We build bag-filling lines for feed and fertiliser plants, where the filled bags are still stacked by hand. We want a four-axis palletizing robot arm with a gripper to sell with each line.

1. Bags: up to 50 kg, about 700 x 450 mm, 120 to 155 mm thick. They are woven, porous, dusty and limp, and must not tear or slip.
2. Pick-up: from a conveyor with 50 mm rollers at 78 mm pitch. The gaps are open for 150 mm below the roller tops.
3. Rate: 400 bags an hour with a quarter turn between conveyor and pallet, on two shifts.
4. Pallets: 150 mm high, standing on the robot's floor, stacked to 1,500 mm. Bag centres lie 1,200 to 2,100 mm from the robot's turning axis.
5. The arm turns at least 145 degrees each way, and so does the bag relative to the arm. Bags stay level throughout.
6. Floor: eight M20 anchors, at the corners and mid-sides of a 640 mm square. The foot stays within 850 mm square.
7. Mass with gripper: at most 1,250 kg. The robot is hoisted into place in one piece.
8. The gripper comes off at an ISO 9409-1-100-6-M8 face.
9. Supplies: 380 V three-phase behind a 32 A breaker, and air at 6 bar. The control cabinet stands apart.
10. Arm and bag stay up if power or air fails.
11. Indoors, in dust, inside a fenced cell.
12. Volume: 50 a year. Works cost: under 16,000 euros without the cabinet.
13. The maker is a small plate, welding and machining shop. Its mill takes work up to 600 mm high, and it has no foundry.

---

**What 50 kg at 2,100 mm asks**

A gripper that supports a limp bag from below will weigh about as much as the bag, so I take 103 kg at the tool face. At 2,100 mm that is 103 x 9.81 x 2.1 = 2.1 kN m about a shoulder, before any acceleration. The rate leaves 9 s a bag.

A gantry would need columns round the pallets, and the anchors give me one 640 mm square. An ordinary jointed arm fits, but its shoulder alone exceeds the 1,960 N m of the reducer I want at the waist. It would need two more large reducers, with motors riding on the arm. The cost aim decides against that. I choose a pantograph on two ball screw slides, with one large reducer in the whole machine.

**Six to one**

The front arm's foot D slides horizontally and the rear arm's foot A slides vertically. With AB 200, AC 1,200, CE 260 and EF 1,300, the wrist pivot F always lies on the line AD, six times as far from A as D is. So 250 mm of reach slide gives 1,500 mm at the wrist, and 320 mm of lift gives 1,600 mm. A ratio of four would need 375 and 533 mm of slide, and a longer, taller frame. The price of six is that slide play and force are multiplied too.

At full stretch D and F lie 1,950 mm apart across and 825 up, which is 2,117 mm. The two arms measure 2,300 mm together, so they never straighten.

Two rod parallelograms keep the wrist level without a motor. Their cranks are angled so that neither comes closer than about 23 degrees to its rod's line, where it would lose its hold.

**The four drives**

*Lift.* Gripper and bag pull A upward with 5 x 103 x 9.81 = 5.1 kN. Wrist and links bring that to an estimated 12 kN at worst, still to be measured. A 28.6 N m servo, a 2:1 belt and a 20 mm lead give 28.6 x 2 x 314 x 0.9 = 16 kN up to 250 mm/s. At the full 333 mm/s the motor's power limits this to 12.1 kN, which leaves almost nothing spare. Full speed lasts only a moment, and I save a counterweight, but this stays open: if the measured load is higher, the lift must run slower or get a larger motor or that counterweight.

*Reach.* It lifts little, and I allow 5 kN for weight. A 12 N m servo through the same ratios gives 6.8 kN rated and 20 at peak. The peak is for the swing: at 120°/s gripper and bag pull outward with 103 x 2.1 x 2.1² = 0.95 kN, which is 5.7 kN at the slide, and the links add to it.

*Waist.* A quarter turn in 1.6 s, peaking at 112°/s, takes 2.5 rad/s². Gripper and bag at 2.1 m then ask 103 x 2.1² x 2.5 = 1.1 kN m, and arm and frame add to it. A 15 N m servo, a 4:1 gear pair and a 34.86:1 hollow cycloidal reducer give 1.67 kN m rated and 3.1 peak. The reducer's own bearings carry the frame, and the cables pass through its middle.

*Wrist.* The bar that carries the upper rod crosses 39 mm behind the wrist axis, so an ordinary servo on top would hit it. A frameless 2.4 N m motor goes inside the housing, over an 80:1 strain wave unit: 2.4 x 80 x 0.8 gives about 150 N m.

**Holding the arm up, and stopping it**

Twelve kilonewtons turn the lift screw with 12,000 x 0.02 / 2π = 38 N m. The motor has a brake, but a broken belt would bypass it. A second brake of 80 N m therefore sits on the screw itself.

The reach screw has the same 80 N m brake, on a plate across the front ends of the side beams. With its motor's brake alone, a belt that breaks or is taken off would let up to 5 kN of weight drive the slide, and the wrist would sweep six times as far, at anyone in the cell. Weight and a full swing together turn this screw with an estimated 15,400 x 0.02 / 2π = 49 N m, so the brake holds 1.6 times that. A switch watches each belt, and sets its screw's brake when the belt goes.

Polyurethane buffers end both slides, 4 mm past their range. The links would meet about 18 mm past the near end of the reach and 19 past its far end, so the buffers must be short and stiff. Slow-down switches watch the last 70 mm of the reach and 50 mm of the lift. In the worst overrun, at the far end, I estimate 13.6 mm of buffer squeeze, which leaves under 2 mm before the links touch. If both slides overran in full at once, in the far, high corner, they would touch. In the far, low corner the front arm would then strike the reach brake. The wrist goes 263 mm past the 2,100 asked, so the reach's far buffers and switches must move in before release.

**Plate, bar and a low mill**

Fifty a year doesn't pay for patterns, and there is no foundry. Arms, frame and pedestal are cut plate and sawn section, welded, with bearing seats bored afterwards so that welding can't pull them out of line.

The mill's 600 mm shapes two things. With its uprights the frame would stand 845 mm high, so they are screwed on against a shoulder. The bare weldment is 385 mm high, or 470 on its side. The pedestal, 1,009 mm tall, can't be faced at all. A ground 29 mm base plate is levelled on three jack screws instead, and a 6 mm resin bed is poured under it.

The arms are S355 boxes of 4.8 and 6.4 mm plate. Front and rear arm end in forks 25 to 34 mm thick. The rear arm is worst loaded at B: 12 kN at A, 200 mm away, makes 2.4 kN m. Two tines, each 80 x 25.4 mm less the 40 mm pin bore and the cap's threads, have about 43,000 mm³, so the stress from weight is 56 MPa. If the lift strikes its buffer, up to 56 kN raises that to about 260 MPa, still below the yield of S355. Fatigue at bore, threads and welds, over two shifts a day, must still be worked out.

The main pivots share one 40 mm ground pin size and 32008 taper roller bearings behind lip seals, packed for life against the dust. Spacers are ground to each joint, because bearings, seats and welded forks vary by more than the joints allow.

**Getting under a limp bag**

Suction fails on porous, dusty cloth, and side clamps let a loose bag sag. Two rakes of nine fingers swing in under the bag. At 78 mm pitch, each 19 mm finger has 4.5 mm on either side in the 28 mm roller gaps. A pressure plate with 75 mm of stroke holds the bag down with 480 N.

Each jaw then carries half of 980 N, spread over half the bag's width, at about 142 mm from its shaft. That makes 70 N m, and roughly 78 with its own weight. A 63 mm cylinder pulls 1,680 N on a 100 mm lever: 168 N m. Piloted check valves hold it shut without air, and the valves stay put without current.

The cost of swinging is height. The finger tips sweep about 100 mm below the bag as they open, so every bag drops at least that far.

**Lines, assembly and service**

Nine lines pass up the waist tube. A 26 mm conduit then follows the linkage to the wrist and hangs in free bows where joints move. Motors, reducers, screws, guides, cylinders and valves are bought.

The pedestal is anchored first for the build, then come waist drive, frame and slides. The left guide rails are set against their grooves' walls; the right ones and the screw housings are tightened with the carriages in place, which line them up. The arms are pinned together on the bench and lowered on. Lift motor, screw brake, forearm, wrist, rods and gripper follow. The reach motor goes on after its screw housing, whose screws it covers; it must come off again to reach them. The reach belt, its switch and the reach brake follow, and this brake must come off first for a new belt or for the motor. Before that, the slide is run to its near end and blocked there by two steel props, 250 mm long, between the stop dogs and the front buffers; these props aren't in the model yet. The lift's screw brake, too, must come off for a new lift belt, and then nothing else holds the arm. Before that, the empty gripper is let down at mid reach until the lift is at its upper end; the slide can then rise only 4 mm before its buffer carries the arm. Slides, waist gear case and wrist reducer have grease nipples.

**Check against the brief**

1. Bags: met in size. The jaws leave 519 mm of width between their screw heads, and the press covers 105 to 175 mm. Slip and tearing are to be tested.
2. Rollers: met on paper, with 4.5 mm a side and about 100 mm of the 150 in depth. The open tips enter some 400 mm from the bag's middle, so the buyer must tell us the rollers' free length. The linkage multiplies slide play by six, so the position of the fingers under load is to be tested.
3. Rate: to be tested. My planned cycle is 7.1 s, or 507 an hour. I estimate 30,000 h for the guides, also to be proved.
4. Pallets: met on paper. The wrist axis covers 863 to 2,363 mm. The opening fingers clear the floor by 180 mm at the lowest pose, 30 above an empty pallet, and by 1,780 at the highest. The first layer falls about 130 mm, and more where the opening fingers must pass over a neighbouring bag. The controller bars the lowest, closest corner, where forearm and wrist would meet; by my geometry it lies inside 1,200 mm, to be confirmed. It also keeps the turning gripper off the reach brake, which it could strike only inside about 1,090 mm with its jaws open, and 1,040 with them shut.
5. Turning: met, 165 degrees each way at waist and wrist. The rods keep the bag level.
6. Floor: met, 750 mm square with eight 22 mm holes.
7. Mass: met by estimate, 1,075 kg, to be weighed. It hangs from two eyes on the uprights and two threads in the side beams, with about 270 kg on each; the eyes take 1,000 in a straight pull.
8. Tool face: met, with six M8 on a 100 mm circle, a 63 mm pilot and an 8 mm dowel.
9. Supplies: air met, as the cylinders work at 6 bar. The motors total 12.45 kW, or 19 A before losses; the peaks against the 32 A breaker are to be tested.
10. Holding: met by calculation for the arm, open for the bag. The lift screw's brake has 80 N m against 38, the reach motor's 22 against 8, and the check valves keep the jaws shut until leaks bring the trapped 6 bar down to 2.8. That time is to be tested; if it is too short, the cylinders need rod locks. If the reach belt breaks, its screw's brake has 80 N m against 49. Both brakes of each slide are proved at assembly.
11. Dust: to be tested. The main pivots are sealed, but the levelling rods' ball ends, the screws and the belts run open behind the fence. If they wear, they need bellows, boots and covers.
12. Cost: not costed, so the 16,000 euros aren't shown; all parts must be priced before release. One large reducer, welded plate and shared pivot parts serve it.
13. Shop: met but for two operations. Nothing we make is cast, and the frame goes under the spindle at 470 mm. The small valve board goes out to a board maker. Still to be settled is who cuts the waist gears' teeth, and how the uprights get their end threads, as at 685 mm they can't stand under the spindle.

design.py (build123d, millimetres) builds the pieces and their assembly, and ends with product, the parts list, where each made piece names the folder of its shop programs. Part 1 of 6:

FILE: design.py
"""Four-axis bag palletizer: a pantograph arm on two ball screw slides, on a turning frame, with a fork gripper."""

from collections import defaultdict
from contextlib import contextmanager
from functools import cache
from math import acos, atan2, cos, degrees, dist, hypot, pi, radians, sin, sqrt, tan

from build123d import *


YEARLY, BAG_KG, JAW_PULL, PRESS_PUSH = 50, 50, 1680, 480
T3, T5, T6, T10, T13, T19, T25, T32, T38 = 3.04, 4.76, 6.35, 9.53, 12.7, 19.05, 25.4, 31.75, 38.1  # stock plate
GROUND, THICK, SKIM = 25, 29, 1  # plates that are ground flat on both faces; the depth of a seat that is milled into the welded frame
UP, DOWN, PX, NX, PY, NY = (0, 0, 1), (0, 0, -1), (1, 0, 0), (-1, 0, 0), (0, 1, 0), (0, -1, 0)
STANDS, HANGS = (Align.CENTER, Align.CENTER, Align.MIN), (Align.CENTER, Align.CENTER, Align.MAX)
PITCH = {3: 0.5, 4: 0.7, 5: 0.8, 6: 1, 8: 1.25, 10: 1.5, 12: 1.75, 16: 2}
TAP_DRILL = {3: 2.5, 4: 3.3, 5: 4.2, 6: 5, 8: 6.8, 10: 8.5, 12: 10.2, 16: 14}
CLEARANCE = {3: 3.4, 4: 4.5, 5: 5.5, 6: 6.6, 8: 9, 10: 11, 12: 13.5, 16: 17.5, 20: 22}
COUNTERBORE = {6: (11, 6.5), 8: (15, 9), 10: (18, 11), 12: (20, 13), 16: (26, 17)}
HEAD = {3: (5.5, 2.5), 4: (7, 3), 5: (8.5, 4), 6: (10, 5), 8: (13, 6), 10: (16, 8), 12: (18, 10), 16: (24, 14)}  # ISO 4762: head, key
WASHER_12, WASHER_16, LUG_T = 2.5, 3, 1
DOWEL, DOWEL_TIGHT, DOWEL_FREE, DOWEL_DEEP, DOWEL_HOLE = 8, 7.98, 8.03, 10, 13
LEAD_IN, TIGHT, SLIDING, BOND, PILOT_PLAY = 0.5, 0.02, 0.02, 0.06, 0.12  # chamfer; on diameter: a housing's press fit (N7), a sliding fit, room for retaining compound, a large spigot
EDGE_BREAK = 0.4  # on the open edges of the large plates; sawn ends, the plates' corners and the core's hatches are filed by hand. It is left out of the solids
JOURNAL_FIT = 0.008  # a ground journal in its ball bearing (k5), on diameter


def polar(r, angle, origin=(0, 0)):
    return origin[0] + r * cos(radians(angle)), origin[1] + r * sin(radians(angle))


def circle_of(pcd, count, first=0, origin=(0, 0)):
    return [polar(pcd / 2, first + 360 * k / count, origin) for k in range(count)]


def corners(a, b, origin=(0, 0)):
    return [(origin[0] + i * a / 2, origin[1] + j * b / 2) for i in (-1, 1) for j in (-1, 1)]


def at_z(points, z):
    return [(x, y, z) for x, y in points]


# Pedestal
FLOOR, ANCHOR_PITCH = 750, 640
PEDESTAL, POST_LENGTH = 550, 965
CHANNEL, BAND_DEPTH, CHANNEL_WALL = 140, 60, 7  # UPN 140, without its taper and radii
TOP_BAND, POST_RIB = (180, 8), 108  # flat bar; two ribs stand behind each corner post
BEVEL = CHANNEL / sqrt(2)
BAND_LENGTH, MID_BAND = PEDESTAL - 2 * BEVEL, 465
CORE_R, FLANGE_HOLE = 214, 400
HATCH_ANGLE, HATCH_H, HATCHES = 50, 240, (150, 545)  # the lower one takes the cables; the upper one lets the waist motor and its heat out
BASE_EARTH, FRAME_EARTH, WRIST_EARTH = (90, 120), (110, 55), (-22, 40)
BASE_BOLTS = corners(470, 260) + corners(260, 470)
PANEL_W, PANEL_LAP, PANEL_SCREW_X = 220, 35, 90
PANEL_H = MID_BAND - 1.5 * CHANNEL + 2 * PANEL_LAP
PANEL_SCREWS = corners(2 * PANEL_SCREW_X, PANEL_H - 30)
SOCKET_ROWS, SOCKET_SCREWS = (-70, 0, 70), corners(130, 32)  # size 24B housings
# The welded pedestal is too tall to be faced. The base plate is levelled on three jack screws, free of strain, and is bolted down once a bed of resin has set under it
BED, JACK_SCREWS, JACK_SCREW = 6, [(0, -245), (-190, 190), (190, 190)], 30
BASE_Z = T25 + POST_LENGTH + T19 + BED
PEDESTAL_TOP = BASE_Z + THICK

# Waist
NECK, REDUCER_D, REDUCER_FLANGE, REDUCER_SPIGOT, OUTPUT_D, OUTPUT_SUNK = 115, 290, 16, 150, 230, 5
REDUCER_BOLTS, OUTPUT_BOLTS, OUTPUT_DOWEL = circle_of(312, 12, 15), circle_of(200, 6), (0, -100)
WAIST_RATIO, WAIST_RANGE = 34.86, 165
MODULE, GEAR_TEETH, PINION_TEETH, BACKLASH = 2, 88, 22, 0.12
GEAR_CENTRES = MODULE * (GEAR_TEETH + PINION_TEETH) / 2
GEAR_W, GEAR_DROP, SLEEVE_D, SLEEVE_SUNK, GEAR_SCREWS = 24, 6, 96, 4, circle_of(83, 6)
PINION_W, PINION_HUB, PINION_DROP = 28, 16, 4
CASE_H, CASE_POCKET, CASE_NIPPLE, CASE_DOWELS = 58, 42, (-60, -40), circle_of(212, 2, 25)
CASE_DRAIN, CASE_VENT_ANGLE, CASE_VENT_Z, CASE_R = (76, 20), -25, 48, 117
CASE_SCREWS = [polar(106, a) for a in (0, 180, 235, 305)] + [(-86, 95), (86, 95)]
CABLE_TUBE, CABLE_TUBE_WALL, CABLE_TUBE_LENGTH, TUBE_COLLAR, TUBE_SEAL = 64, 3, 236, 6, (64, 80, 8)
POWER_D, LIFT_POWER_D, ENCODER_D, TRUNK_D, EARTH_D, CONDUIT_D, HOSE_D = 12, 14, 8, 7, 5, 26, 6
HARNESS = {"arm": ((0, 14), CONDUIT_D), "reach power": ((17, -12), POWER_D), "lift power": ((-17, -11), LIFT_POWER_D),  # places in the cable tube
           "reach encoder": ((6, -22), ENCODER_D), "lift encoder": ((-6, -22), ENCODER_D), "switches": ((-21, 4), TRUNK_D), "screw brake": ((0, -8), TRUNK_D), "reach brake": ((8.5, -4), TRUNK_D), "earth": ((21, 4), EARTH_D)}
# The waist's stop: a block under the frame meets a soft steel post 2.5 degrees past the range. The post bends at 3.8 kN m, takes the arm's 2.3 kJ in 35 degrees of bend, and is then renewed.
STOP_R, STOP_D, STOP_H, STOP_FLANGE, STOP_SPIGOT, STOP_SCREWS = 220, 40, 105, (100, 20), (25, 8), corners(54, 54)
STOP_SLEEVE, STOP_BLOCK = (50, 30), (45, 90, 40)

# Servo motors: flange, its thickness, spigot, bolt circle, bolt, shaft, shaft length, key, length
SERVO_130 = dict(flange=130, plate=14, spigot=110, pcd=145, bolt=8, shaft=22, reach=55, key=6, length=270)
WAIST_SERVO = SERVO_130 | dict(length=320)
SERVO_180 = dict(flange=180, plate=18, spigot=114.3, pcd=200, bolt=12, shaft=35, reach=79, key=10, length=280)
KEY_PROUD, SPIGOT_H = {6: 2.5, 8: 3, 10: 3}, 4  # DIN 6885 keys, by their width

# Turning frame
FRAME_Z = PEDESTAL_TOP + NECK
FRAME_PLATE, BRAKE_RELIEF = (470, 536), 230  # a nick in the rear edge makes room for the lift screw's brake
FRAME_FLOOR = FRAME_Z + T25
TUBE_TOP = FRAME_FLOOR + 6
BAR, RAIL_X, FRAME_POST, SILL_H, TUBE_WALL = 60, 200, 260, 50, 5
POST_FRONT, BEAM_FRONT, POST_REAR, UPRIGHT_FRONT = -262, -400, 138, 140
UPRIGHT_DEPTH, UPRIGHT_LENGTH, REAR_BEAM_WALL, MID_BEAM = 80, 685, 6, 400
UPRIGHT_REAR, UPRIGHT_Y, BEAM_LENGTH = UPRIGHT_FRONT + UPRIGHT_DEPTH, UPRIGHT_FRONT + UPRIGHT_DEPTH / 2, UPRIGHT_FRONT - BEAM_FRONT
INNER_WIDTH, SILL_LENGTH = 2 * RAIL_X - BAR, POST_REAR - SILL_H - POST_FRONT - BAR
POST_DRAINS = [(s * RAIL_X, y) for s in (-1, 1) for y in (POST_FRONT + BAR / 2, POST_REAR - SILL_H / 2)]
SILL_Z, BEAM_Z = FRAME_FLOOR + SILL_H / 2, FRAME_FLOOR + FRAME_POST
DECK_Z, DECK_HOLE, DRAIN, DECK_DRAINS = FRAME_FLOOR + BAR, 60, 9, [(-130, 245), (110, 255), (-165, 415)]
DECK_FRONT, DECK_SKIM, SEAT_END, SEAT_CUTTER = UPRIGHT_FRONT + 10, 3, UPRIGHT_REAR + 2, 19.05  # the end mill that cuts an upright's seat from the side starts 2 behind the rear post
DECK_TOP, DECK_SEAT = DECK_Z + T38, DECK_Z + T38 - DECK_SKIM
# The uprights are screwed to the deck against a shoulder, and tied to the beams' ends. Without them the welded frame fits the mill, standing and on its sides
UPRIGHT_SCREWS, UPRIGHT_HOLE, UPRIGHT_TIE = corners(26, 42, (0, 4)), 16, 40  # deck and stubs are drilled before welding, and so with 2 to spare all round
# The whole robot is lifted from a spreader 600 wide, on four legs: the uprights' two eyes, and two hoist rings of the rigger's in these threads of the side beams
HOIST_Y, HOIST_THREAD = -360, (16, 26)
TIE_FACE, TIE_RELIEF = 40, 3  # a beam's end bears over this height, round the tie; below that it falls away by this angle
BRACE_FOOT, BRACE_HEAD = (-285, BEAM_Z + BAR / 2), (190, DECK_SEAT + UPRIGHT_LENGTH - 25)
BRACE_W, BRACE_LENGTH = 48, dist(BRACE_FOOT, BRACE_HEAD)
SILL_SEAT, SILL_SCREWS, MANIFOLD = 112, (-55, 55), (44, 140, 40)
SILL_CLIPS, POST_CLIP, CLIP_TAB, CLIP_T = (113, 238), 55, 9, 0.8  # clips of the grease lines, along the sill and up the rear post
SENSOR_BOX, SENSOR_PORTS, SWITCH_ROWS, SENSOR_PLUG = (40, 126, 20), (-36, -18, 0, 18, 36), (10, -10), 30

# Linear guides, size 30; each rail lies in a groove. The left one is pushed against its groove's outer wall, which lines it up, and the right one is set parallel to it by the carriage.
# Each block of the reach bears on a shoulder of its carriage
RAIL_W, RAIL_H, RAIL_END, RAIL_PITCH, GUIDE_H, BLOCK_L, BLOCK_SCREWS = 28, 26, 20, 80, 45, 97, corners(40, 40)
BLOCK_SHOULDER, BLOCK_SHOULDER_X, BLOCK_PORT = THICK - GROUND, RAIL_X - BAR / 2 - SLIDING, (BLOCK_L / 2, 0, 36)
GROOVE_PLAY, GROOVE, REACH_RAIL, LIFT_RAIL = 0.3, 3, BEAM_LENGTH, 680
REACH_BLOCKS, LIFT_BLOCKS, EAR_X = (-68, 82), (-113, 107), 169
REACH_TRIP, LIFT_TRIP = 121, 89  # the edges of the carriages that work the rear and the upper switch
SWITCH, SWITCH_SCREWS, SWITCH_GAP, SWITCH_SHORT = (26, 72, 12), (8, 22), 2, 5  # at the end of a range the edge stops 5 short of the switch's middle
REACH_SLOW, LIFT_SLOW = 70, 50  # a second switch sees the carriage from so far before each end

# Ball screws 40 x 20, each held at its driven end and free at the other; the nut's flange is that of DIN 69051, hole pattern 2
SCREW_D, SCREW_LEAD, SCREW_HEIGHT, NUT_HEIGHT = 40, 20, 50, 46
NUT_D, NUT_FLANGE, NUT_SCREWS = 63, 14, [polar(39, side + a) for side in (0, 180) for a in (-45, -15, 15, 45)]
REACH_NUT_L, LIFT_NUT_L, JOURNAL, SCREW_KEY = 70, 88, 25, (8, 7, 28)
SCREW_NUT, CAP_NIP, PULLEY_WASHER_T, WEDGE_WASHER_T = (30, 45, 16), 0.2, 6, 2
REACH_TRAVEL, LIFT_TRAVEL = 250, 320
BUFFER, OVERTRAVEL, BUFFER_STROKE = 40, 4, 16  # a buffer's height, the gap to it at the end of a range, and how far it may be squeezed
BELT_PITCH, BELT_W, BELT_T, PULLEY_W = 8, 30, 3.5, 36
REACH_TEETH, REACH_CENTRES, LIFT_TEETH, LIFT_CENTRES = (44, 22), 194, (56, 28), 168.2  # HTD 656-8M and 680-8M
PULLEY_R = {z: z * BELT_PITCH / pi / 2 - 0.69 for z in REACH_TEETH + LIFT_TEETH}

# Reach drive
BRACKET_W, BRACKET_L, BRACKET_SCREWS, BRACKET_DOWELS = 104, 40, corners(84, 20), [(-18, 0), (18, 0)]
HOUSING_W, HOUSING_L, HOUSING_LIP, HOUSING_ROW, HOUSING_SCREWS, HOUSING_TOP = 130, 41, 7, 18, (-52, -32, 32, 52), 44
HOUSING_SHIM, SHIM_STOCK = 3, 3.42
THRUST_BEARING, HOUSING_BORE, HOUSING_CAP_T, HOUSING_CAP_SCREWS = (30, 62, 32), 54, 8, circle_of(76, 4, 45)
NUT_CLEAR = 6 + BUFFER_STROKE + OVERTRAVEL  # from the housing to the nut, at the end of the range
REACH_THREAD = NUT_CLEAR + REACH_NUT_L + REACH_TRAVEL + OVERTRAVEL + BUFFER_STROKE
REACH_START, REACH_SCREW_Z = -286, BEAM_Z - SKIM + HOUSING_SHIM + SCREW_HEIGHT
REACH_NECK = 19  # from the bearing to the pulley
REACH_BRAKE_SLEEVE = REACH_START - HOUSING_LIP - THRUST_BEARING[2] - REACH_NECK - PULLEY_W - BEAM_FRONT + T13  # from the pulley to the front of the brake's plate
REACH_DRIVE = dict(thread=REACH_THREAD, lip=HOUSING_LIP, bearing=THRUST_BEARING, neck=REACH_NECK, hubs=(0, PULLEY_W + REACH_BRAKE_SLEEVE))
REACH_BRAKE_TIE = (14, 15)  # the plate's screws in a side beam's front end: to each side of its middle, and above its underside
REACH_BRAKE_TIES = [(s * RAIL_X + x, REACH_SCREW_Z - BEAM_Z - REACH_BRAKE_TIE[1]) for s in (-1, 1) for x in (-REACH_BRAKE_TIE[0], REACH_BRAKE_TIE[0])]
CROSS_BEAM_Y, HOUSING_SEAT = POST_FRONT - BAR / 2, HOUSING_W + 4
MOTOR_PLATE_W, MOTOR_PLATE_BORE, MOTOR_PLATE_SCREW_X, TENSION = 156, SERVO_130["spigot"] + 0.4, 66, 8
MOTOR_PLATE_SLOT = REACH_CENTRES - (REACH_SCREW_Z - BEAM_Z) - BAR / 2
STOP_X, BUFFER_RISE, BUFFER_D = 115, 40, 50  # two dogs under the carriage run between four buffers, which stand so high over the cross beams
END_PLATE, END_PLATE_SCREWS = (70, 128, 30), [(x, -BUFFER_RISE - 14) for x in (-18, 18)]
DOG, DOG_SCREWS = (55, 55, 85), corners(30, 30)
MID_BEAM_Y = CROSS_BEAM_Y + 2 * (BUFFER + OVERTRAVEL) + REACH_TRAVEL + DOG[1] - BAR
FRAME_SADDLE, FRAME_SADDLE_ANGLE = (84, 0), -70  # under the middle beam, it holds the conduit

# Lift drive
LIFT_PLATE_Y, LIFT_NUT_HEIGHT = UPRIGHT_REAR - GROOVE + GUIDE_H, 52
LIFT_SCREW = (-110, LIFT_PLATE_Y + GROUND + LIFT_NUT_HEIGHT)  # to the left, so that the rear arm can lean back and the conduit hangs free
LIFT_BEARING, LIFT_HOUSING, LIFT_HOUSING_SCREWS = (30, 72, 38), (116, 48), circle_of(96, 6)
LIFT_BRACKET, LIFT_BRACKET_SCREWS = (110, 82), corners(84, 50)
BUFFER_RING, STRIKE_RING, THRUST_WASHER, COLLAR_T, COLLAR_SUNK = (46, 80), (100, 14), (48, 74, 2), 20, 4
LIFT_THREAD = 2 * (BUFFER + OVERTRAVEL) + LIFT_TRAVEL + LIFT_BRACKET[1] + NUT_FLANGE + STRIKE_RING[1] + THRUST_WASHER[2] + COLLAR_SUNK
LIFT_MOTOR_ANGLE = 35  # the motor stands square to its belt, which runs between its nuts
LIFT_MOTOR, MOTOR_TAP = polar(LIFT_CENTRES, LIFT_MOTOR_ANGLE, LIFT_SCREW), 28
BRAKE, BRAKE_PCD, BRAKE_HOLE = (165, 60), 145, 52  # size 14 spring-applied brake; its lead leaves to the left
BRAKE_SCREWS, PILLARS, PILLAR = circle_of(BRAKE_PCD, 3, 90), circle_of(200, 3, 90), (24, 45)  # all behind the base plate, so that a driver reaches them from below
BRAKE_SLEEVE = T38 + PILLAR[1] + T13 - SERVO_180["reach"]
LIFT_DRIVE = dict(thread=LIFT_THREAD, lip=LIFT_HOUSING[1] - LIFT_BEARING[2], bearing=LIFT_BEARING, neck=SERVO_180["reach"] - PULLEY_W - DECK_SKIM, hubs=(0, PULLEY_W + BRAKE_SLEEVE))
BELT_SWITCH, BELT_SWITCH_GAP, BELT_SWITCH_ALONG, BELT_SWITCH_SCREWS = (30, 36, 32), 14, 0.8, [(-10, 34), (10, 34)]  # it looks at the lift belt's back

# The pantograph, as (y, z): D and A ride on the slides, BCED is a parallelogram, F carries the wrist
AB, DE, CE, EF = 200, 1000, 260, 1300
ARM_ANGLE, FOREARM_ANGLE = 92.75, 28
SHAFT_HEIGHT, CARRIAGE_Z = 60, BEAM_Z + BAR - GROOVE + GUIDE_H
D = (-112, CARRIAGE_Z + GROUND + SHAFT_HEIGHT)
E = polar(DE, ARM_ANGLE, D)
B, C, F = polar(CE, FOREARM_ANGLE, D), polar(CE, FOREARM_ANGLE, E), polar(-EF, FOREARM_ANGLE, E)
A = polar(-AB, ARM_ANGLE, B)
NEAREST, LOWEST = 140, 165  # D ahead of A, and A below D, at the ends of the slides
REACH_RANGE = (NEAREST - (A[0] - D[0]), NEAREST - (A[0] - D[0]) + REACH_TRAVEL)
LIFT_RANGE = (D[1] - LOWEST - A[1], D[1] - LOWEST - A[1] + LIFT_TRAVEL)
REACH_EDGES = (REACH_BLOCKS[0] - BLOCK_L / 2 - REACH_RANGE[1], REACH_TRIP - REACH_RANGE[0])
LIFT_EDGES = (LIFT_BLOCKS[0] - BLOCK_L / 2 + LIFT_RANGE[0], LIFT_TRIP + LIFT_RANGE[1])
REACH_SWITCHES, LIFT_SWITCHES = [[round(start + at) for at in (low - SWITCH_SHORT, low + slow, high - slow, high + SWITCH_SHORT)]
                                 for start, (low, high), slow in ((D[0] - BEAM_FRONT, REACH_EDGES, REACH_SLOW), (A[1] - DECK_SEAT, LIFT_EDGES, LIFT_SLOW))]
REACH_NUT, LIFT_NUT = NUT_CLEAR + REACH_RANGE[1], BUFFER + OVERTRAVEL - LIFT_RANGE[0] + LIFT_BRACKET[1]  # from each housing to the nut's flange
REACH_BRACKET_Y = REACH_START + REACH_NUT + NUT_FLANGE + BRACKET_L / 2 - D[0]
LIFT_BRACKET_Z = DECK_SEAT + LIFT_HOUSING[1] + LIFT_NUT - LIFT_BRACKET[1] / 2 - A[1]
DOG_Y = CROSS_BEAM_Y - BAR / 2 + BUFFER + OVERTRAVEL + DOG[1] / 2 + REACH_RANGE[1] - D[0]

# Levelling linkage: rod GH beside the front arm, rod JK over the forearm
REAR_CRANK, FRONT_CRANK = polar(200, 30), polar(180, 128)
G, H = [(p[0] + REAR_CRANK[0], p[1] + REAR_CRANK[1]) for p in (D, E)]
J, K = [(p[0] + FRONT_CRANK[0], p[1] + FRONT_CRANK[1]) for p in (E, F)]
ROD_D, ROD_SETBACK, ROD_END_L, BALL_W, ROD_SPACER, LONG_SPACER, LUG_R, CROSS_BAR_TAP = 26, 46, 66, 21, 6, 12, 26, 28
ROD_EYE, ROD_SPACER_D, ROLL_PLAY = (42, 15), 25, 0.3  # a ring beside one eye of each rod lets it roll by 0.8 degrees only
CLAMP_R, CLAMP_CENTRES, CLAMP_PLACES, CLAMP_ANGLE = 19, 85, (125, 805), 167
CLAMP_SCREWS, CLAMP_HEEL, CLAMP_GAP = (22, 50), 62, 0.6  # the halves meet from the heel on, and gape round the rod
LINER_D, LINER_SQUEEZE, LINER_COLLAR = 32, 0.6, (36, 8)
HOSE_TIE, CONDUIT_TIES, TIE_W, TIE_ANGLE = 215, ((640, 125), (1120, 68)), 5, 68  # along the upper rod, and at what angle from its top the line lies

# Pivots: a 40 pin in two 32008 bearings, each packed with grease for life behind a lip seal
PIN_D, PIVOT_BEARING, PIVOT_SEAL, SEAT_SHOULDER = 40, (40, 68, 19), (50, 68, 7), 60
PIVOT_SEAT, SEAT_DEPTH = PIVOT_BEARING[1] - TIGHT, PIVOT_BEARING[2] + PIVOT_SEAL[2]
TINE_SEAL = (PIVOT_SEAL[0], SEAT_SHOULDER, 4)  # closes the inner side of the front arm's single bearings
CONE_ABUTMENT, CAGE_ROOM = 46, 4  # what a 32008 X allows against its cone's small end, and wants free behind its cup
PIN_BORE, PIN_TAP_DEPTH, BOSS_D, BOSS_HOLE, NOSE_R = 40.03, 22, 82, 82.4, 44
CAP_D, CAP_T, CAP_SPIGOT, CAP_SCREWS, PIN_DRAW = 68, 8, 2, circle_of(55, 4), 1
FITTING_STOCK = 0.4  # on each end of a spacer as turned
NARROW, WIDE, SIDE_GAP = 60, 100, 2

# Arms: each is a box of four plates
FRONT_W, FRONT_DEPTH, FRONT_BOX, FRONT_MITRES = 110, 100, (195, 815), (20, 38)
FRONT_TINE, FRONT_TINE_T, FRONT_CHEEK = 262, SEAT_DEPTH + CAGE_ROOM + TINE_SEAL[2], 252
FRONT_LID, FRONT_CROWN, VENT = (FRONT_W - 2, 102), (FRONT_W - 2, 116), 6.6
REAR_GAP, REAR_TINE_W, REAR_TINE, REAR_CHEEK, REAR_WEB, REAR_WEB_START = NARROW + 2 * SIDE_GAP, 80, 680, 400, 200, 470
REAR_FORK, REAR_DEPTH, REAR_BOX = REAR_GAP + 2 * T25, 100, (580, 995)
FOREARM_R, CREST, FOREARM_BACK = 48, (-45, -84, 200), (70, 96, 0)
FOREARM_NOSE, FOREARM_INSIDE, BULKHEAD_TOP = (-EF, 0, FOREARM_R), WIDE - 2 * T6, 89
TRIANGLE_X = FRONT_W / 2 + T25 + SIDE_GAP
LOWER_ROD_X, UPPER_ROD_X = TRIANGLE_X + T19 + LONG_SPACER + BALL_W / 2, TRIANGLE_X - ROD_SPACER - BALL_W / 2
ROD_BRACKET_X, ROD_BRACKET_FOOT, ROD_BRACKET_SCREWS, ROD_BRACKET_DOWELS = LOWER_ROD_X + BALL_W / 2 + ROD_SPACER, (57, 153), (70, 140), (88, 122)
ROD_HEAD_SEAT = (26, 10)  # sinks the screw's low head, to pass the upright
SHAFT_BLOCK_X, SHAFT_BLOCK, SHAFT_BLOCK_TOP = 135, (110, 50), 36
SHAFT_BLOCK_SCREWS, SHAFT_BLOCK_DOWELS = (-40, 40), (-16, 16)
TONGUE_ROOT, TONGUE_SCREWS, TONGUE_DOWELS = 55, corners(32, 76), [(0, -14), (0, 14)]

# Wrist; heights count from the underside of its body
WRIST_OFFSET, WRIST_DROP, WRIST_D, WRIST_H, WRIST_EDGE, WRIST_RANGE, WRIST_RATIO = 150, 58, 190, 120, 12, 165, 80
CHEEK_X, CHEEK_T, CHEEK_LAP = TRIANGLE_X, 15.88, 22
SADDLE, SADDLE_ANGLE, SADDLE_EAR, SADDLE_T = (-85, 66), -18, 24, 1.5  # it holds the conduit's end
SADDLE_SCREWS = [polar(s * SADDLE_EAR, SADDLE_ANGLE, SADDLE) for s in (-1, 1)]
WAVE_D, WAVE_FLANGE, WAVE_SPIGOT, WAVE_DEPTH, WAVE_OUT, WAVE_OUT_D = 142, 16, 110, 24, 22, 100  # size 32 strain wave unit, hat type
WAVE_SCREWS, WAVE_OUT_SCREWS = circle_of(126, 8, 22.5), circle_of(44, 6)
ROTOR_BEARING, LOWER_BEARING_Z, ROTOR_HOLE, STATOR_D, STATOR_Z, STATOR_H, ROTOR_BORE = (17, 35, 10), 31, 30, 115, 44, 32, 50
END_TURNS = (78, 106, 6)  # of the winding: 2.5 of air round them, 3 below and 4 above, where their lead has room wherever it starts
ROTOR_SEAL, WRIST_VENT_ANGLE, WRIST_VENT_Z = (22, 32, 5), 212, 20  # the seal keeps the reducer's grease from the motor, and a relief valve lets it out
CHAMBER_D, CHAMBER_Z, BEARING_PLATE_T, BEARING_PLATE_SCREWS, LEAD_HOLE = 150, 80, 13, circle_of(132, 4, 45), (-42, 20)
PLATE_PILOT = (148, 6)  # centres the bearing plate by its rim
WRIST_BRAKE, WRIST_BRAKE_SCREWS, GENERATOR_SEAT, CLAMP_WASHER = (56, 16), circle_of(47, 3), 7.5, (6.4, 17, 3)
ENCODER_SCREWS, BOARD, BOARD_X, BOARD_SCREWS, BOARD_LIFT = [(0, -22), (0, 22)], (32, 68), 46, [(10, -29), (10, 29)], 5
BOARD_T, BOARD_SOCKET_X, WAVE_WASHER_H = 1.6, -6, 1.5
COVER_D, COVER_SCREWS = 182, [polar(84, a) for a in (55, 125, 250, 290)]
COVER_FLATS, SOCKET_FLATS = 2 * CHEEK_X - 4, {12: 15, 16: 19, 20: 24}
WRIST_SOCKETS = {"Wrist socket": ((-12, -50), 16, -10), "Encoder socket": ((-40, -22), 12, -15),  # place, thread, heading; no plug fits another's socket
                 "Power socket": (LEAD_HOLE, 20, -25), "Valve socket": ((-40, -48), 12, -90)}
VALVE_BRACKET, VALVE_FACE, VALVE_X, VALVE_SCREWS, TRUNK_CLIPS = (110, 82), 100, -19, corners(38, 26, (0, -55)), [(44, -22), (30, -73)]
SPOOL_D, SPOOL_H, SPOOL_WEB, SPOOL_SUNK, SPOOL_BORE_R, SPOOL_WELL = 125, 72, 19, 2, 12, 12
SPOOL_PORT_ANGLE, SPOOL_NIPPLE_Z, SPOOL_FITTING_Z = 30, 64, 40  # the nipple greases the reducer; the fitting is a spare way for air, down the spool's hollow
TOOL_SCREWS, TOOL_PILOT, TOOL_DOWEL = circle_of(100, 6), 63, (0, 50)  # ISO 9409-1-100-6-M8
WRIST_AXIS = (0, F[0] - WRIST_OFFSET, F[1] - WRIST_DROP)
TOOL_DROP = WAVE_OUT - SPOOL_SUNK + SPOOL_H

# Gripper; heights count from the tool flange's face, a jaw's sizes from its shaft
TOOL_FLANGE_D, PROFILE, BEAM_Y, GRIPPER_BEAM, RISER = 250, 30, 98, 770, 250
HANGER_SCREWS = corners(100, 2 * BEAM_Y)
HOSE_GROMMET, HOSE_HOLE, HOSE_PLACES, GRIPPER_BOX_Y = (-70, -48), 25, circle_of(14, 5, 180), 15
BEAM_UNDER = -T13 - 3 * PROFILE
JAW_X, JAW_DROP, JAW_SHAFT = 255, 40, 20
JAW_PLATE_Y, JAW_PLATE_SCREWS, JAW_SLOT = 128, corners(122, 2 * BEAM_Y, (-9, 0)), 38
JAW_BEARING, JAW_BLOCK, JAW_BLOCK_Y, JAW_BLOCK_SCREWS, JAW_SPACER = (20, 42, 12), (80, 66, 20), 106, (-31, 31), 4
SWING_ARM_Y, BUSH_D, BUSH_FLANGE = JAW_BLOCK_Y + JAW_BLOCK[2] + JAW_SPACER, 28, 12
JAW_SHAFT_LENGTH = 2 * (SWING_ARM_Y + T19 + BUSH_FLANGE + 1)
LEVER, LEVER_ANGLE, TRUNNION, TRUNNION_SCREWS, EAR_TIP = 100, 66, (135, 56), (66, 90), 101
LEVER_PIN, TRUNNION_BUSH, LEVER_BUSH = polar(LEVER, LEVER_ANGLE), (16, 18, 15), (10, 12, 15)
CYLINDER_SPAN, CYLINDER_BORE, CYLINDER_STROKE, CYLINDER_D, CYLINDER_TAIL = dist(LEVER_PIN, TRUNNION), 63, 100, 68, 170
BARREL_D, CYLINDER_HEAD, PISTON_HOME, PISTON_T = CYLINDER_D - 3, 15, 140, 20
REED, REED_PLACES = (22, 8, 7), [PISTON_HOME - PISTON_T / 2 - stroke for stroke in (CYLINDER_STROKE, 0)]  # behind the barrel, over the piston's magnet when open and when shut
JAW_OPEN = degrees(atan2(*TRUNNION[::-1]) + acos((LEVER ** 2 + hypot(*TRUNNION) ** 2 - (CYLINDER_SPAN + CYLINDER_STROKE) ** 2) / (2 * LEVER * hypot(*TRUNNION)))) - LEVER_ANGLE
RAIL_BAR, FINGER_RAIL_X, FINGER_RAIL_Z, FINGER_COUNT, FINGER_PITCH = 20, 43, (-124, -208), 9, 78
FINGERS = [(k - FINGER_COUNT // 2) * FINGER_PITCH for k in range(FINGER_COUNT)]
FINGER_RAIL, FINGER_STRAP, FINGER_SOLE, FINGER_TIP = 650, 15, -283, -243
PRESS_Y, PRESS_BODY, PRESS_STROKE, PRESS_FOOT = -65, (48, 112, 108), 75, 10
PRESS_SCREWS, PRESS_PLATE, PRESS_PLATE_Y = corners(30, 90), (200, 260), -45
PAD_T, PAD_RIB, PAD_PITCH = 5, 2, 10  # ribbed rubber under the pressure plate, which holds bags 105 to 175 thick
BRIDGE, BRIDGE_SCREWS = (110, 256), corners(80, 2 * BEAM_Y)


# Features that many pieces share. "way" points out of the face that a hole starts in.

def facing(way, points):
    return [Plane(p, z_dir=way).location for p in points]


def sunk(way, points, depth):
    return [tuple(Vector(p) - Vector(way) * depth) for p in points]


def drilled(way, points, d, depth):
    with Locations(*facing(way, points)):
        Cylinder(d / 2, depth, align=HANGS, mode=Mode.SUBTRACT)


def tapped(way, points, m, depth):
    """A blind thread, drilled three pitches deeper."""
    drilled(way, points, m, depth)
    drilled(way, points, TAP_DRILL[m], depth + 3 * PITCH[m])


def counterbored(way, points, m, depth):
    drilled(way, points, CLEARANCE[m], depth)
    drilled(way, points, *COUNTERBORE[m])


def bored(way, points, d, depth):
    """A fitting bore with its lead-in."""
    drilled(way, points, d, depth)
    with Locations(*facing(way, points)):
        Cone(d / 2, d / 2 + LEAD_IN, LEAD_IN, align=HANGS, mode=Mode.SUBTRACT)


def pegs(way, points, d, length):
    with Locations(*facing(way, points)):
        Cylinder(d / 2, length, align=STANDS)


def radial(r, angle, z):
    """On a round face, with Z outward."""
    return Plane((*polar(r, angle), z), x_dir=UP, z_dir=(*polar(1, angle), 0)).location


def radial_port(r, angle, z, inside):
    """A thread M8 in a round face, drilled on into the hollow."""
    with Locations(radial(r, angle, z)):
        Cylinder(4, 11, align=HANGS, mode=Mode.SUBTRACT)
        Cylinder(TAP_DRILL[8] / 2, r - inside + 2, align=HANGS, mode=Mode.SUBTRACT)


def block(x, y, z, mode=Mode.ADD):
    with Locations((sum(x) / 2, sum(y) / 2, sum(z) / 2)):
        Box(x[1] - x[0], y[1] - y[0], z[1] - z[0], mode=mode)


def half_section(*points):
    """A section to revolve about Z, from (r, z) corners; a third number chamfers that corner."""
    line = []
    for before, here, after in zip(points[-1:] + points[:-1], points, points[1:] + points[:1]):
        steps = [(Vector(p[:2]) - Vector(here[:2])).normalized() * here[2] for p in (before, after)] if len(here) > 2 else [Vector()]
        line += [Vector(here[:2]) + step for step in steps]
    with BuildSketch(Plane.XZ) as section:
        Polygon(*line, align=None)
    return section.sketch


def ring_section(bore, outside, z0, z1, edge=LEAD_IN):
    return half_section((bore / 2, z0, edge), (outside / 2, z0, edge), (outside / 2, z1, edge), (bore / 2, z1, edge))


def tangent(a, b):
    """The outer tangent from circle a to circle b, each (x, y, r), going anticlockwise: its two ends and its outward angle."""
    out = degrees(atan2(b[1] - a[1], b[0] - a[0]) - acos((a[2] - b[2]) / dist(a[:2], b[:2])))
    return polar(a[2], out, a), polar(b[2], out, b), out


def wrapped(*circles):
    """The outline that runs anticlockwise round circles (x, y, r); r is 0 at a sharp corner and negative in a hollow."""
    sides = [tangent(a, b) for a, b in zip(circles, circles[1:] + circles[:1])]
    with BuildSketch() as outline:
        with BuildLine():
            for (start, end, out), (following, _, _) in zip(sides, sides[1:] + sides[:1]):
                Line(start, end)
                if dist(end, following) > 1e-6:
                    TangentArc(end, following, tangent=polar(1, out + 90))
        make_face()
    return outline.sketch


def raised(sketch, height, z=0, mode=Mode.ADD):
    extrude(Pos(0, 0, z) * sketch, amount=height, dir=UP, mode=mode)


def box_section(w, h, wall):
    with BuildSketch() as section:
        RectangleRounded(w, h, wall)
        Rectangle(w - 2 * wall, h - 2 * wall, mode=Mode.SUBTRACT)
    return section.sketch


def strip(length, width, thick):
    """A plain plate from x = 0."""
    with BuildPart() as plate:
        block((0, length), (-width / 2, width / 2), (0, thick))
    return plate.part


def gear_outline(teeth):
    """Involute teeth of 20 degrees, one of them on +X."""
    pitch = MODULE * teeth / 2
    base, root, tip = pitch * cos(radians(20)), pitch - 1.25 * MODULE, pitch + MODULE
    involute = lambda r: degrees(tan(acos(base / r)) - acos(base / r))
    half = lambda r: 90 / teeth - degrees(BACKLASH / 2 / pitch) + involute(pitch) - involute(max(r, base))
    foot = max(base, root)
    flank = (foot, (foot + tip) / 2, tip)
    with BuildSketch() as outline:
        with BuildLine():
            for k in range(teeth):
                mid, step = 360 * k / teeth, 360 / teeth
                for side in (-1, 1):
                    ThreePointArc(*[polar(r, mid + side * half(r)) for r in flank])
                    if foot > root:
                        Line(polar(root, mid + side * half(foot)), polar(foot, mid + side * half(foot)))
                Line(polar(tip, mid - half(tip)), polar(tip, mid + half(tip)))
                Line(polar(root, mid + half(foot)), polar(root, mid + step - half(foot)))
        make_face()
    return outline.sketch


def profile_section(cells):
    """Outline and hollows of a 30 mm T-slot profile with slots of 8, one or two cells high."""
    half, centres = PROFILE / 2, [(k - (cells - 1) / 2) * PROFILE for k in range(cells)]
    slot = [(-4.1, 0), (-4.1, 2.2), (-8.25, 2.2), (-8.25, 5), (-4.25, 9), (4.25, 9), (8.25, 5), (8.25, 2.2), (4.1, 2.2), (4.1, 0)]
    top = half * cells
    right = [(half - 1, -top), (half, 1 - top)] + [(half - deep, c + s) for c in centres for s, deep in slot] + [(half, top - 1), (half - 1, top)]
    right += [(-s, top - deep) for s, deep in slot]
    hollows = [circle_of(6.8, 12, 0, (0, c)) for c in centres]
    if cells == 2:
        quarter = [(12.8, 4.5), (8.8, 4.5), (4, 9.3)]
        upper = quarter + [(-x, y) for x, y in quarter[::-1]]
        hollows.append(upper + [(-x, -y) for x, y in upper])
    return right + [(-x, -y) for x, y in right], hollows


# ---------------------------------------------------------------- Pedestal

def octagon():
    with BuildSketch() as outline:
        chamfer(Rectangle(PEDESTAL, PEDESTAL).vertices(), BEVEL)
    return outline.sketch


@cache
def make_floor_plate():
    with BuildPart() as plate:
        Box(FLOOR, FLOOR, T25, align=STANDS)
        anchors = corners(ANCHOR_PITCH, ANCHOR_PITCH) + circle_of(ANCHOR_PITCH, 4)
        drilled(UP, at_z(anchors, T25), CLEARANCE[20], T25)
        tapped(UP, [(*BASE_EARTH, T25)], 8, 13)
    return plate.part


@cache
def make_core():
    with BuildPart() as core:
        Cylinder(CORE_R, POST_LENGTH, align=STANDS)
        Cylinder(CORE_R - T10, POST_LENGTH, align=STANDS, mode=Mode.SUBTRACT)
        with BuildSketch(*[Plane.XY.offset(z) for z in HATCHES]):
            Polygon((0, 0), polar(2 * CORE_R, 90 - HATCH_ANGLE / 2), polar(2 * CORE_R, 90 + HATCH_ANGLE / 2), align=None)
        extrude(amount=HATCH_H, mode=Mode.SUBTRACT)
    return core.part


@cache
def make_corner_post():
    return strip(POST_LENGTH, CHANNEL, T6)


@cache
def make_post_rib():
    return strip(POST_LENGTH, POST_RIB, T6)


def band(width, depth, wall=None, panel_screws=False):
    """A channel or flat bar between two corner posts, its ends cut at 45 degrees."""
    with BuildPart() as channel:
        with BuildSketch(Plane.XY.offset(-BAND_LENGTH / 2)):
            Rectangle(width, depth, align=(Align.CENTER, Align.MIN))
            if wall:
                with Locations((0, wall)):
                    Rectangle(width - 2 * wall, depth, align=(Align.CENTER, Align.MIN), mode=Mode.SUBTRACT)
        extrude(amount=BAND_LENGTH)
        for end in (-1, 1):
            split(bisect_by=Plane((0, 0, end * BAND_LENGTH / 2), z_dir=(0, 1, end)), keep=Keep.BOTTOM)
        if panel_screws:
            from_middle = (MID_BAND - CHANNEL / 2) / 2 - PANEL_SCREWS[-1][1]
            drilled(NY, [(from_middle, 0, s * PANEL_SCREW_X) for s in (-1, 1)], 6, CHANNEL_WALL)
    return channel.part


@cache
def make_band():
    return band(CHANNEL, BAND_DEPTH, CHANNEL_WALL)


@cache
def make_rear_band():
    return band(CHANNEL, BAND_DEPTH, CHANNEL_WALL, panel_screws=True)


@cache
def make_top_band():
    return band(*TOP_BAND)


@cache
def make_top_flange():
    with BuildPart() as flange:
        raised(octagon(), T19)
        drilled(UP, [(0, 0, T19)], FLANGE_HOLE, T19)
        drilled(UP, at_z(BASE_BOLTS, T19), 16, T19)
    return flange.part


@cache
def make_resin_bed():
    with BuildPart() as bed:
        raised(octagon(), BED)
        drilled(UP, [(0, 0, BED)], FLANGE_HOLE + 10, BED)
        drilled(UP, at_z(BASE_BOLTS + JACK_SCREWS, BED), 20, BED)
    return bed.part


@cache
def make_base_plate():
    with BuildPart() as plate:
        raised(octagon(), THICK)
        bored(UP, [(0, 0, THICK)], REDUCER_SPIGOT + PILOT_PLAY, THICK)
        drilled(UP, at_z(BASE_BOLTS, THICK), CLEARANCE[16], THICK)
        drilled(UP, at_z(REDUCER_BOLTS + JACK_SCREWS + shifted(STOP_SCREWS, 0, STOP_R), THICK), 12, THICK)
        drilled(UP, [(0, STOP_R, THICK)], STOP_SPIGOT[0], THICK)
        drilled(DOWN, at_z(CASE_DOWELS, 0), DOWEL_FREE, DOWEL_HOLE)
        tapped(DOWN, at_z(CASE_SCREWS, 0), 8, 15)
    return plate.part


@cache
def make_connector_panel():
    with BuildPart() as panel:
        with BuildSketch():
            RectangleRounded(PANEL_W, PANEL_H, 6)
            with Locations(*[(0, y) for y in SOCKET_ROWS]):
                RectangleRounded(112, 36, 2, mode=Mode.SUBTRACT)
        extrude(amount=T5)
        drilled(UP, at_z(PANEL_SCREWS, T5), CLEARANCE[6], T5)
        drilled(UP, [(x, y + row, T5) for row in SOCKET_ROWS for x, y in SOCKET_SCREWS], 4, T5)
    return panel.part


@cache
def make_stop_post():
    r, flange, thick, spigot, deep = STOP_D / 2, STOP_FLANGE[0] / 2, STOP_FLANGE[1], STOP_SPIGOT[0] / 2 - 0.02, STOP_SPIGOT[1]
    with BuildPart() as post:
        revolve(half_section((0, -deep), (spigot, -deep, 1), (spigot, 0), (flange, 0, 0.5), (flange, thick, 1), (r, thick, 4), (r, STOP_H, 1), (0, STOP_H)), Axis.Z)
        drilled(UP, at_z(STOP_SCREWS, thick), CLEARANCE[12], thick)
    return post.part


@cache
def make_stop_block():
    with BuildPart() as stop:
        Box(*STOP_BLOCK, align=HANGS)
    return stop.part


# ---------------------------------------------------------------- Waist drive

def motor_bolts(servo, origin=(0, 0), turn=0):
    return circle_of(servo["pcd"], 4, 45 + turn, origin)


@cache
def make_gear_case():
    motor, room = (0, GEAR_CENTRES), 95
    with BuildPart() as case:
        raised(wrapped((0, 0, CASE_R), (0, 95, 100)), CASE_H)
        raised(wrapped((0, 0, room), (*motor, 32)), CASE_POCKET, CASE_H - CASE_POCKET, Mode.SUBTRACT)
        bored(DOWN, [(*motor, 0)], SERVO_130["spigot"] + PILOT_PLAY / 2, SPIGOT_H + 1)
        drilled(DOWN, [(*motor, 0)], 56, CASE_H)
        bored(DOWN, [(0, 0, 0)], TUBE_SEAL[1], TUBE_SEAL[2])
        drilled(DOWN, [(0, 0, 0)], CABLE_TUBE + 4, CASE_H)
        near, far = [[(x, y, 0) for x, y in motor_bolts(SERVO_130, motor) if (y > GEAR_CENTRES) == side] for side in (False, True)]
        drilled(DOWN, near + [(*CASE_NIPPLE, 0)], 8, CASE_H - CASE_POCKET)
        tapped(DOWN, far, 8, 18)
        drilled(DOWN, [(*CASE_DRAIN, 0)], 12, CASE_H - CASE_POCKET)
        radial_port(CASE_R, CASE_VENT_ANGLE, CASE_VENT_Z, room)
        drilled(UP, at_z(CASE_SCREWS, CASE_H), CLEARANCE[8], CASE_H)
        drilled(UP, at_z(CASE_DOWELS, CASE_H), DOWEL_TIGHT, DOWEL_HOLE)
    return case.part


@cache
def make_waist_gear():
    with BuildPart() as gear:
        raised(gear_outline(GEAR_TEETH), GEAR_W)
        drilled(UP, [(0, 0, GEAR_W)], CABLE_TUBE + 4, GEAR_W)
        bored(UP, [(0, 0, GEAR_W)], SLEEVE_D, SLEEVE_SUNK)
        drilled(UP, at_z(GEAR_SCREWS, GEAR_W), CLEARANCE[6], GEAR_W)
    return gear.part


def keyway_top(shaft, key):
    return shaft / 2 + KEY_PROUD[key] + 0.3


def keyway(shaft, key, z0, z1):
    block((0, keyway_top(shaft, key)), (-key / 2, key / 2), (z0, z1), Mode.SUBTRACT)


@cache
def make_waist_pinion():
    hub, shaft = 38, SERVO_130["shaft"]
    with BuildPart() as pinion:
        raised(gear_outline(PINION_TEETH), PINION_W)
        Cylinder(hub / 2, PINION_HUB, align=HANGS)
        bored(DOWN, [(0, 0, -PINION_HUB)], shaft, PINION_HUB + PINION_W)
        keyway(shaft, SERVO_130["key"], -PINION_HUB, PINION_W)
        drilled(PX, [(hub / 2, 0, -PINION_HUB / 2)], 5, hub / 2)
    return pinion.part


# ---------------------------------------------------------------- Turning frame

def upright_holes(points):
    return [p for s in (-1, 1) for p in shifted(points, s * RAIL_X, UPRIGHT_Y)]


@cache
def make_frame_plate():
    with BuildPart() as plate:
        Box(*FRAME_PLATE, T25, align=STANDS)
        bored(DOWN, [(0, 0, 0)], OUTPUT_D + PILOT_PLAY, OUTPUT_SUNK)
        drilled(DOWN, [(0, 0, 0)], CABLE_TUBE + BOND, T25)
        drilled(DOWN, at_z(OUTPUT_BOLTS, 0), CLEARANCE[16], T25)
        drilled(DOWN, [(*OUTPUT_DOWEL, 0)], DOWEL_TIGHT, T25)
        counterbored(DOWN, at_z(upright_holes(UPRIGHT_SCREWS), 0), 12, T25)
        tapped(UP, [(*FRAME_EARTH, T25)], 8, 13)
        drilled(DOWN, at_z(POST_DRAINS, 0), DRAIN, T25)
        drilled(DOWN, [(*LIFT_SCREW, 0)], BRAKE_RELIEF, T25)
    return plate.part


@cache
def make_cable_tube():
    """Its collar squares it under the frame plate; the gear case's seal runs on its lower end."""
    r, bore, top = CABLE_TUBE / 2, CABLE_TUBE / 2 - CABLE_TUBE_WALL, CABLE_TUBE_LENGTH
    seat = top - (TUBE_TOP - FRAME_Z - OUTPUT_SUNK)
    with BuildPart() as tube:
        revolve(half_section((bore, 0), (r, 0, 1.5), (r, seat - TUBE_COLLAR), (r + 2, seat - TUBE_COLLAR), (r + 2, seat), (r, seat), (r, top, 0.5), (bore, top, 1)), Axis.Z)
    return tube.part


def frame_tube(w, h, length, wall=TUBE_WALL, screws=(), clips=()):
    """Box section along Z, with a vent for welding in its -X wall."""
    with BuildPart() as tube:
        raised(box_section(w, h, wall), length)
        drilled(NX, [(-w / 2, 0, length / 2)], 4.5, wall)
        if screws:
            drilled(PY, [(0, h / 2, z) for z in screws], 5, wall)
        if clips:
            drilled(PX, [(w / 2, 0, z) for z in clips], 4, wall)
    return tube.part


@cache
def make_front_post():
    return frame_tube(BAR, BAR, FRAME_POST)


@cache
def make_rear_post():
    return frame_tube(BAR, SILL_H, FRAME_POST, clips=[POST_CLIP])


@cache
def make_front_sill():
    return frame_tube(BAR, SILL_H, INNER_WIDTH)


@cache
def make_side_sill():
    return frame_tube(BAR, SILL_H, SILL_LENGTH, screws=[SILL_SEAT + y for y in SILL_SCREWS], clips=SILL_CLIPS)

@cache
def make_rear_beam():
    return frame_tube(UPRIGHT_DEPTH, BAR, INNER_WIDTH, REAR_BEAM_WALL)


@cache
def make_upright_stub():
    """Solid, under the deck: the upright's screws pass through it."""
    with BuildPart() as stub:
        Box(BAR, UPRIGHT_DEPTH, BAR, align=STANDS)
        drilled(UP, at_z(UPRIGHT_SCREWS, BAR), UPRIGHT_HOLE, BAR)
    return stub.part


def rail_holes(length):
    return range(RAIL_END, length, RAIL_PITCH)


def groove_walls(datum=0):
    """datum: the sign of Y on which the rail bears; 0 leaves it room on both sides."""
    return [side * RAIL_W / 2 + (side - datum) * GROOVE_PLAY / 2 for side in (-1, 1)]


def rail_bar(length, height, rail, outside, datum, brace, switches, switch_drop=0):
    """A solid bar along X. The rail lies on the floor of its groove, z = 0, up to its far end. outside: the sign of Y on which the brace lies."""
    block((0, length), (-BAR / 2, BAR / 2), (GROOVE - height, GROOVE))
    block((0, length), groove_walls(datum), (0, GROOVE), Mode.SUBTRACT)
    tapped(UP, [(length - rail + x, 0, 0) for x in rail_holes(rail)], 8, 19)
    tapped((0, outside, 0), [(brace[0], outside * BAR / 2, brace[1])], 12, 23)
    if switches:
        tapped((0, -outside, 0), [(x, -outside * BAR / 2, -z - switch_drop) for x in switches for z in SWITCH_SCREWS], 4, 7)


def side_beam(outside, switches=(), datum=0):
    with BuildPart() as beam:
        rail_bar(BEAM_LENGTH, BAR, REACH_RAIL, outside, datum, (BRACE_FOOT[0] - BEAM_FRONT, GROOVE - BAR / 2), switches, BLOCK_SHOULDER)
        tapped(PX, [(BEAM_LENGTH, 0, GROOVE - BAR + UPRIGHT_TIE)], 16, 24)
        tapped(NX, [(0, s * REACH_BRAKE_TIE[0], GROOVE - BAR + REACH_BRAKE_TIE[1]) for s in (-1, 1)], 10, 20)
        tapped((0, outside, 0), [(HOIST_Y - BEAM_FRONT, outside * BAR / 2, GROOVE - BAR / 2)], *HOIST_THREAD)
        split(bisect_by=Plane((BEAM_LENGTH, 0, GROOVE - TIE_FACE), z_dir=(1, 0, -tan(radians(TIE_RELIEF)))), keep=Keep.BOTTOM)
    return beam.part


TIE_SEAT = (BEAM_Z + UPRIGHT_TIE - DECK_SEAT, 0, 0)  # under the rail


def upright(outside, switches=(), datum=0):
    middle = GROOVE - UPRIGHT_DEPTH / 2
    with BuildPart() as bar:
        rail_bar(UPRIGHT_LENGTH, UPRIGHT_DEPTH, LIFT_RAIL, outside, datum, (BRACE_HEAD[1] - DECK_SEAT, BRACE_HEAD[0] - UPRIGHT_REAR + GROOVE), switches)
        tapped(NX, [(0, y, middle + z) for y, z in UPRIGHT_SCREWS], 12, 26)
        counterbored(UP, [TIE_SEAT], 16, UPRIGHT_DEPTH)
        tapped(PX, [(UPRIGHT_LENGTH, 0, middle)], 10, 20)
    return bar.part


@cache
def make_left_beam():
    return side_beam(1, REACH_SWITCHES, datum=1)


@cache
def make_right_beam():
    return side_beam(-1)


@cache
def make_left_upright():
    return upright(-1, LIFT_SWITCHES, datum=-1)


@cache
def make_right_upright():
    return upright(1)


def end_plate_threads(side):
    """In a cross beam's front or rear face."""
    tapped((0, side, 0), [(s * STOP_X + x, side * BAR / 2, BUFFER_RISE + z) for s in (-1, 1) for x, z in END_PLATE_SCREWS], 12, 28)


@cache
def make_front_beam():
    row = REACH_START - HOUSING_ROW - CROSS_BEAM_Y
    with BuildPart() as beam:
        Box(2 * RAIL_X + BAR, BAR, BAR, align=HANGS)
        block((-HOUSING_SEAT / 2, HOUSING_SEAT / 2), (-BAR / 2, BAR / 2), (-SKIM, 0), Mode.SUBTRACT)
        drilled(UP, [(x, row, 0) for x in HOUSING_SCREWS], CLEARANCE[12], BAR)
        tapped(NY, [(s * MOTOR_PLATE_SCREW_X, -BAR / 2, -BAR / 2) for s in (-1, 1)], 8, 18)
        end_plate_threads(-1)
    return beam.part


@cache
def make_middle_beam():
    with BuildPart() as beam:
        Box(MID_BEAM, BAR, BAR, align=HANGS)
        end_plate_threads(1)
        tapped(DOWN, [(*polar(s * SADDLE_EAR, FRAME_SADDLE_ANGLE, FRAME_SADDLE), -BAR) for s in (-1, 1)], 5, 11)
    return beam.part


def belt_switch_seat(screw=LIFT_SCREW, motor_at=LIFT_MOTOR, teeth=LIFT_TEETH):
    """Beside a belt's span; Y points away from the belt. The lift's lies under the deck, at the front span, clear of the motor's nuts."""
    start, end, out = tangent((*screw, PULLEY_R[teeth[0]] + BELT_T), (*motor_at, PULLEY_R[teeth[1]] + BELT_T))
    return Pos(Vector(start) + (Vector(end) - Vector(start)) * BELT_SWITCH_ALONG) * Rot(0, 0, out - 90)


REACH_SWITCH_SEAT = belt_switch_seat((0, REACH_CENTRES), (0, 0), REACH_TEETH)  # on the reach motor's plate


@cache
def make_deck():
    """The uprights and the lift's housing stand on seats in one plane; the land between the uprights spaces them."""
    half = RAIL_X + BAR / 2
    round_motor = [polar(SERVO_180["pcd"] / 2 + 32, LIFT_MOTOR_ANGLE + turn, LIFT_MOTOR) for turn in (-45, 45, 135)]
    round_pillars = [polar(120, angle, LIFT_SCREW) for angle in (130, 195)]
    with BuildPart() as deck:
        with BuildSketch():
            Polygon((-half, DECK_FRONT), (half, DECK_FRONT), (half, UPRIGHT_REAR), (INNER_WIDTH / 2, UPRIGHT_REAR), *round_motor, *round_pillars, (-half, UPRIGHT_REAR), align=None)
            with Locations(LIFT_SCREW):
                Circle(DECK_HOLE / 2, mode=Mode.SUBTRACT)
            with Locations(LIFT_MOTOR):
                SlotCenterToCenter(TENSION, SERVO_180["spigot"] + 3, LIFT_MOTOR_ANGLE, mode=Mode.SUBTRACT)
            with Locations(*motor_bolts(SERVO_180, LIFT_MOTOR, LIFT_MOTOR_ANGLE)):
                SlotCenterToCenter(TENSION, CLEARANCE[12], LIFT_MOTOR_ANGLE, mode=Mode.SUBTRACT)
        extrude(amount=T38)
        for side in (-1, 1):
            with BuildSketch(Plane.YZ.offset(side * RAIL_X)):
                with Locations(((UPRIGHT_FRONT + SEAT_END) / 2, T38 - DECK_SKIM + SEAT_CUTTER / 2)):
                    SlotCenterToCenter(SEAT_END - UPRIGHT_FRONT, SEAT_CUTTER)
            extrude(amount=BAR / 2, both=True, mode=Mode.SUBTRACT)
        drilled(UP, [(*LIFT_SCREW, T38)], LIFT_HOUSING[0] + 4, DECK_SKIM)
        drilled(UP, at_z(DECK_DRAINS, T38), DRAIN, T38)
        drilled(UP, at_z(upright_holes(UPRIGHT_SCREWS), T38), UPRIGHT_HOLE, T38)
        counterbored(DOWN, at_z(shifted(LIFT_HOUSING_SCREWS, *LIFT_SCREW), 0), 10, T38)
        tapped(DOWN, at_z(shifted(PILLARS, *LIFT_SCREW), 0), 10, 20)
        tapped(DOWN, [(belt_switch_seat() * Pos(*p)).position for p in BELT_SWITCH_SCREWS], 4, 10)
    return deck.part


@cache
def make_brace():
    with BuildPart() as brace:
        raised(wrapped(*[(x, y, 8) for x, y in ((-16, 8 - BRACE_W / 2), (BRACE_LENGTH + 16, 8 - BRACE_W / 2), (BRACE_LENGTH + 16, BRACE_W / 2 - 8), (-16, BRACE_W / 2 - 8))]), T13)
        drilled(UP, [(0, 0, T13), (BRACE_LENGTH, 0, T13)], CLEARANCE[12], T13)
    return brace.part


@cache
def make_switch_pad():
    """Keeps a limit switch clear of the guide blocks that pass it."""
    screws = [p[:2] for p in switch_screws()]
    with BuildPart() as pad:
        with BuildSketch():
            with Locations((0, (screws[0][1] + screws[1][1]) / 2)):
                RectangleRounded(SWITCH[0], 28, 2)
        extrude(amount=T3)
        drilled(UP, at_z(screws, T3), CLEARANCE[4], T3)
    return pad.part


@cache
def make_motor_plate():
    with BuildPart() as plate:
        with BuildSketch():
            with Locations((0, -72)):
                RectangleRounded(MOTOR_PLATE_W, 72 + MOTOR_PLATE_SLOT + 22, 5, align=(Align.CENTER, Align.MIN))
            Circle(MOTOR_PLATE_BORE / 2, mode=Mode.SUBTRACT)
            with Locations(*[(s * MOTOR_PLATE_SCREW_X, MOTOR_PLATE_SLOT) for s in (-1, 1)]):
                SlotCenterToCenter(TENSION, 9.6, 90, mode=Mode.SUBTRACT)
        extrude(amount=T19)  # so thick that the belt switch on it looks at the belt's middle
        drilled(UP, at_z(motor_bolts(SERVO_130), T19), 8, T19)
        tapped(UP, [(REACH_SWITCH_SEAT * Pos(*p, T19)).position for p in BELT_SWITCH_SCREWS], 4, 10)
    return plate.part


# ---------------------------------------------------------------- Screw drives: Z along the screw, the carriage toward +Y

@cache
def make_thrust_housing():
    """It floats on its screws until the nut has lined it up, and a gauge on the rail finds the screw parallel."""
    with BuildPart() as housing:
        block((-HOUSING_W / 2, HOUSING_W / 2), (-SCREW_HEIGHT, HOUSING_TOP), (-HOUSING_L, 0))
        drilled(UP, [(0, 0, 0)], HOUSING_BORE, HOUSING_L)
        bored(DOWN, [(0, 0, -HOUSING_L)], THRUST_BEARING[1], HOUSING_L - HOUSING_LIP)
        tapped(DOWN, at_z(HOUSING_CAP_SCREWS, -HOUSING_L), 6, 11)
        tapped(NY, [(x, -SCREW_HEIGHT, -HOUSING_ROW) for x in HOUSING_SCREWS], 12, 21)
    return housing.part


@cache
def make_housing_shim():
    """Ground within 0.01 to the gap under the housing, 2.7 to 3.3, that is found with the carriage at the front of its travel."""
    with BuildPart() as shim:
        Box(HOUSING_W, 2 * HOUSING_ROW, HOUSING_SHIM, align=STANDS)
        drilled(UP, [(x, 0, HOUSING_SHIM) for x in HOUSING_SCREWS], CLEARANCE[12], HOUSING_SHIM)
    return shim.part
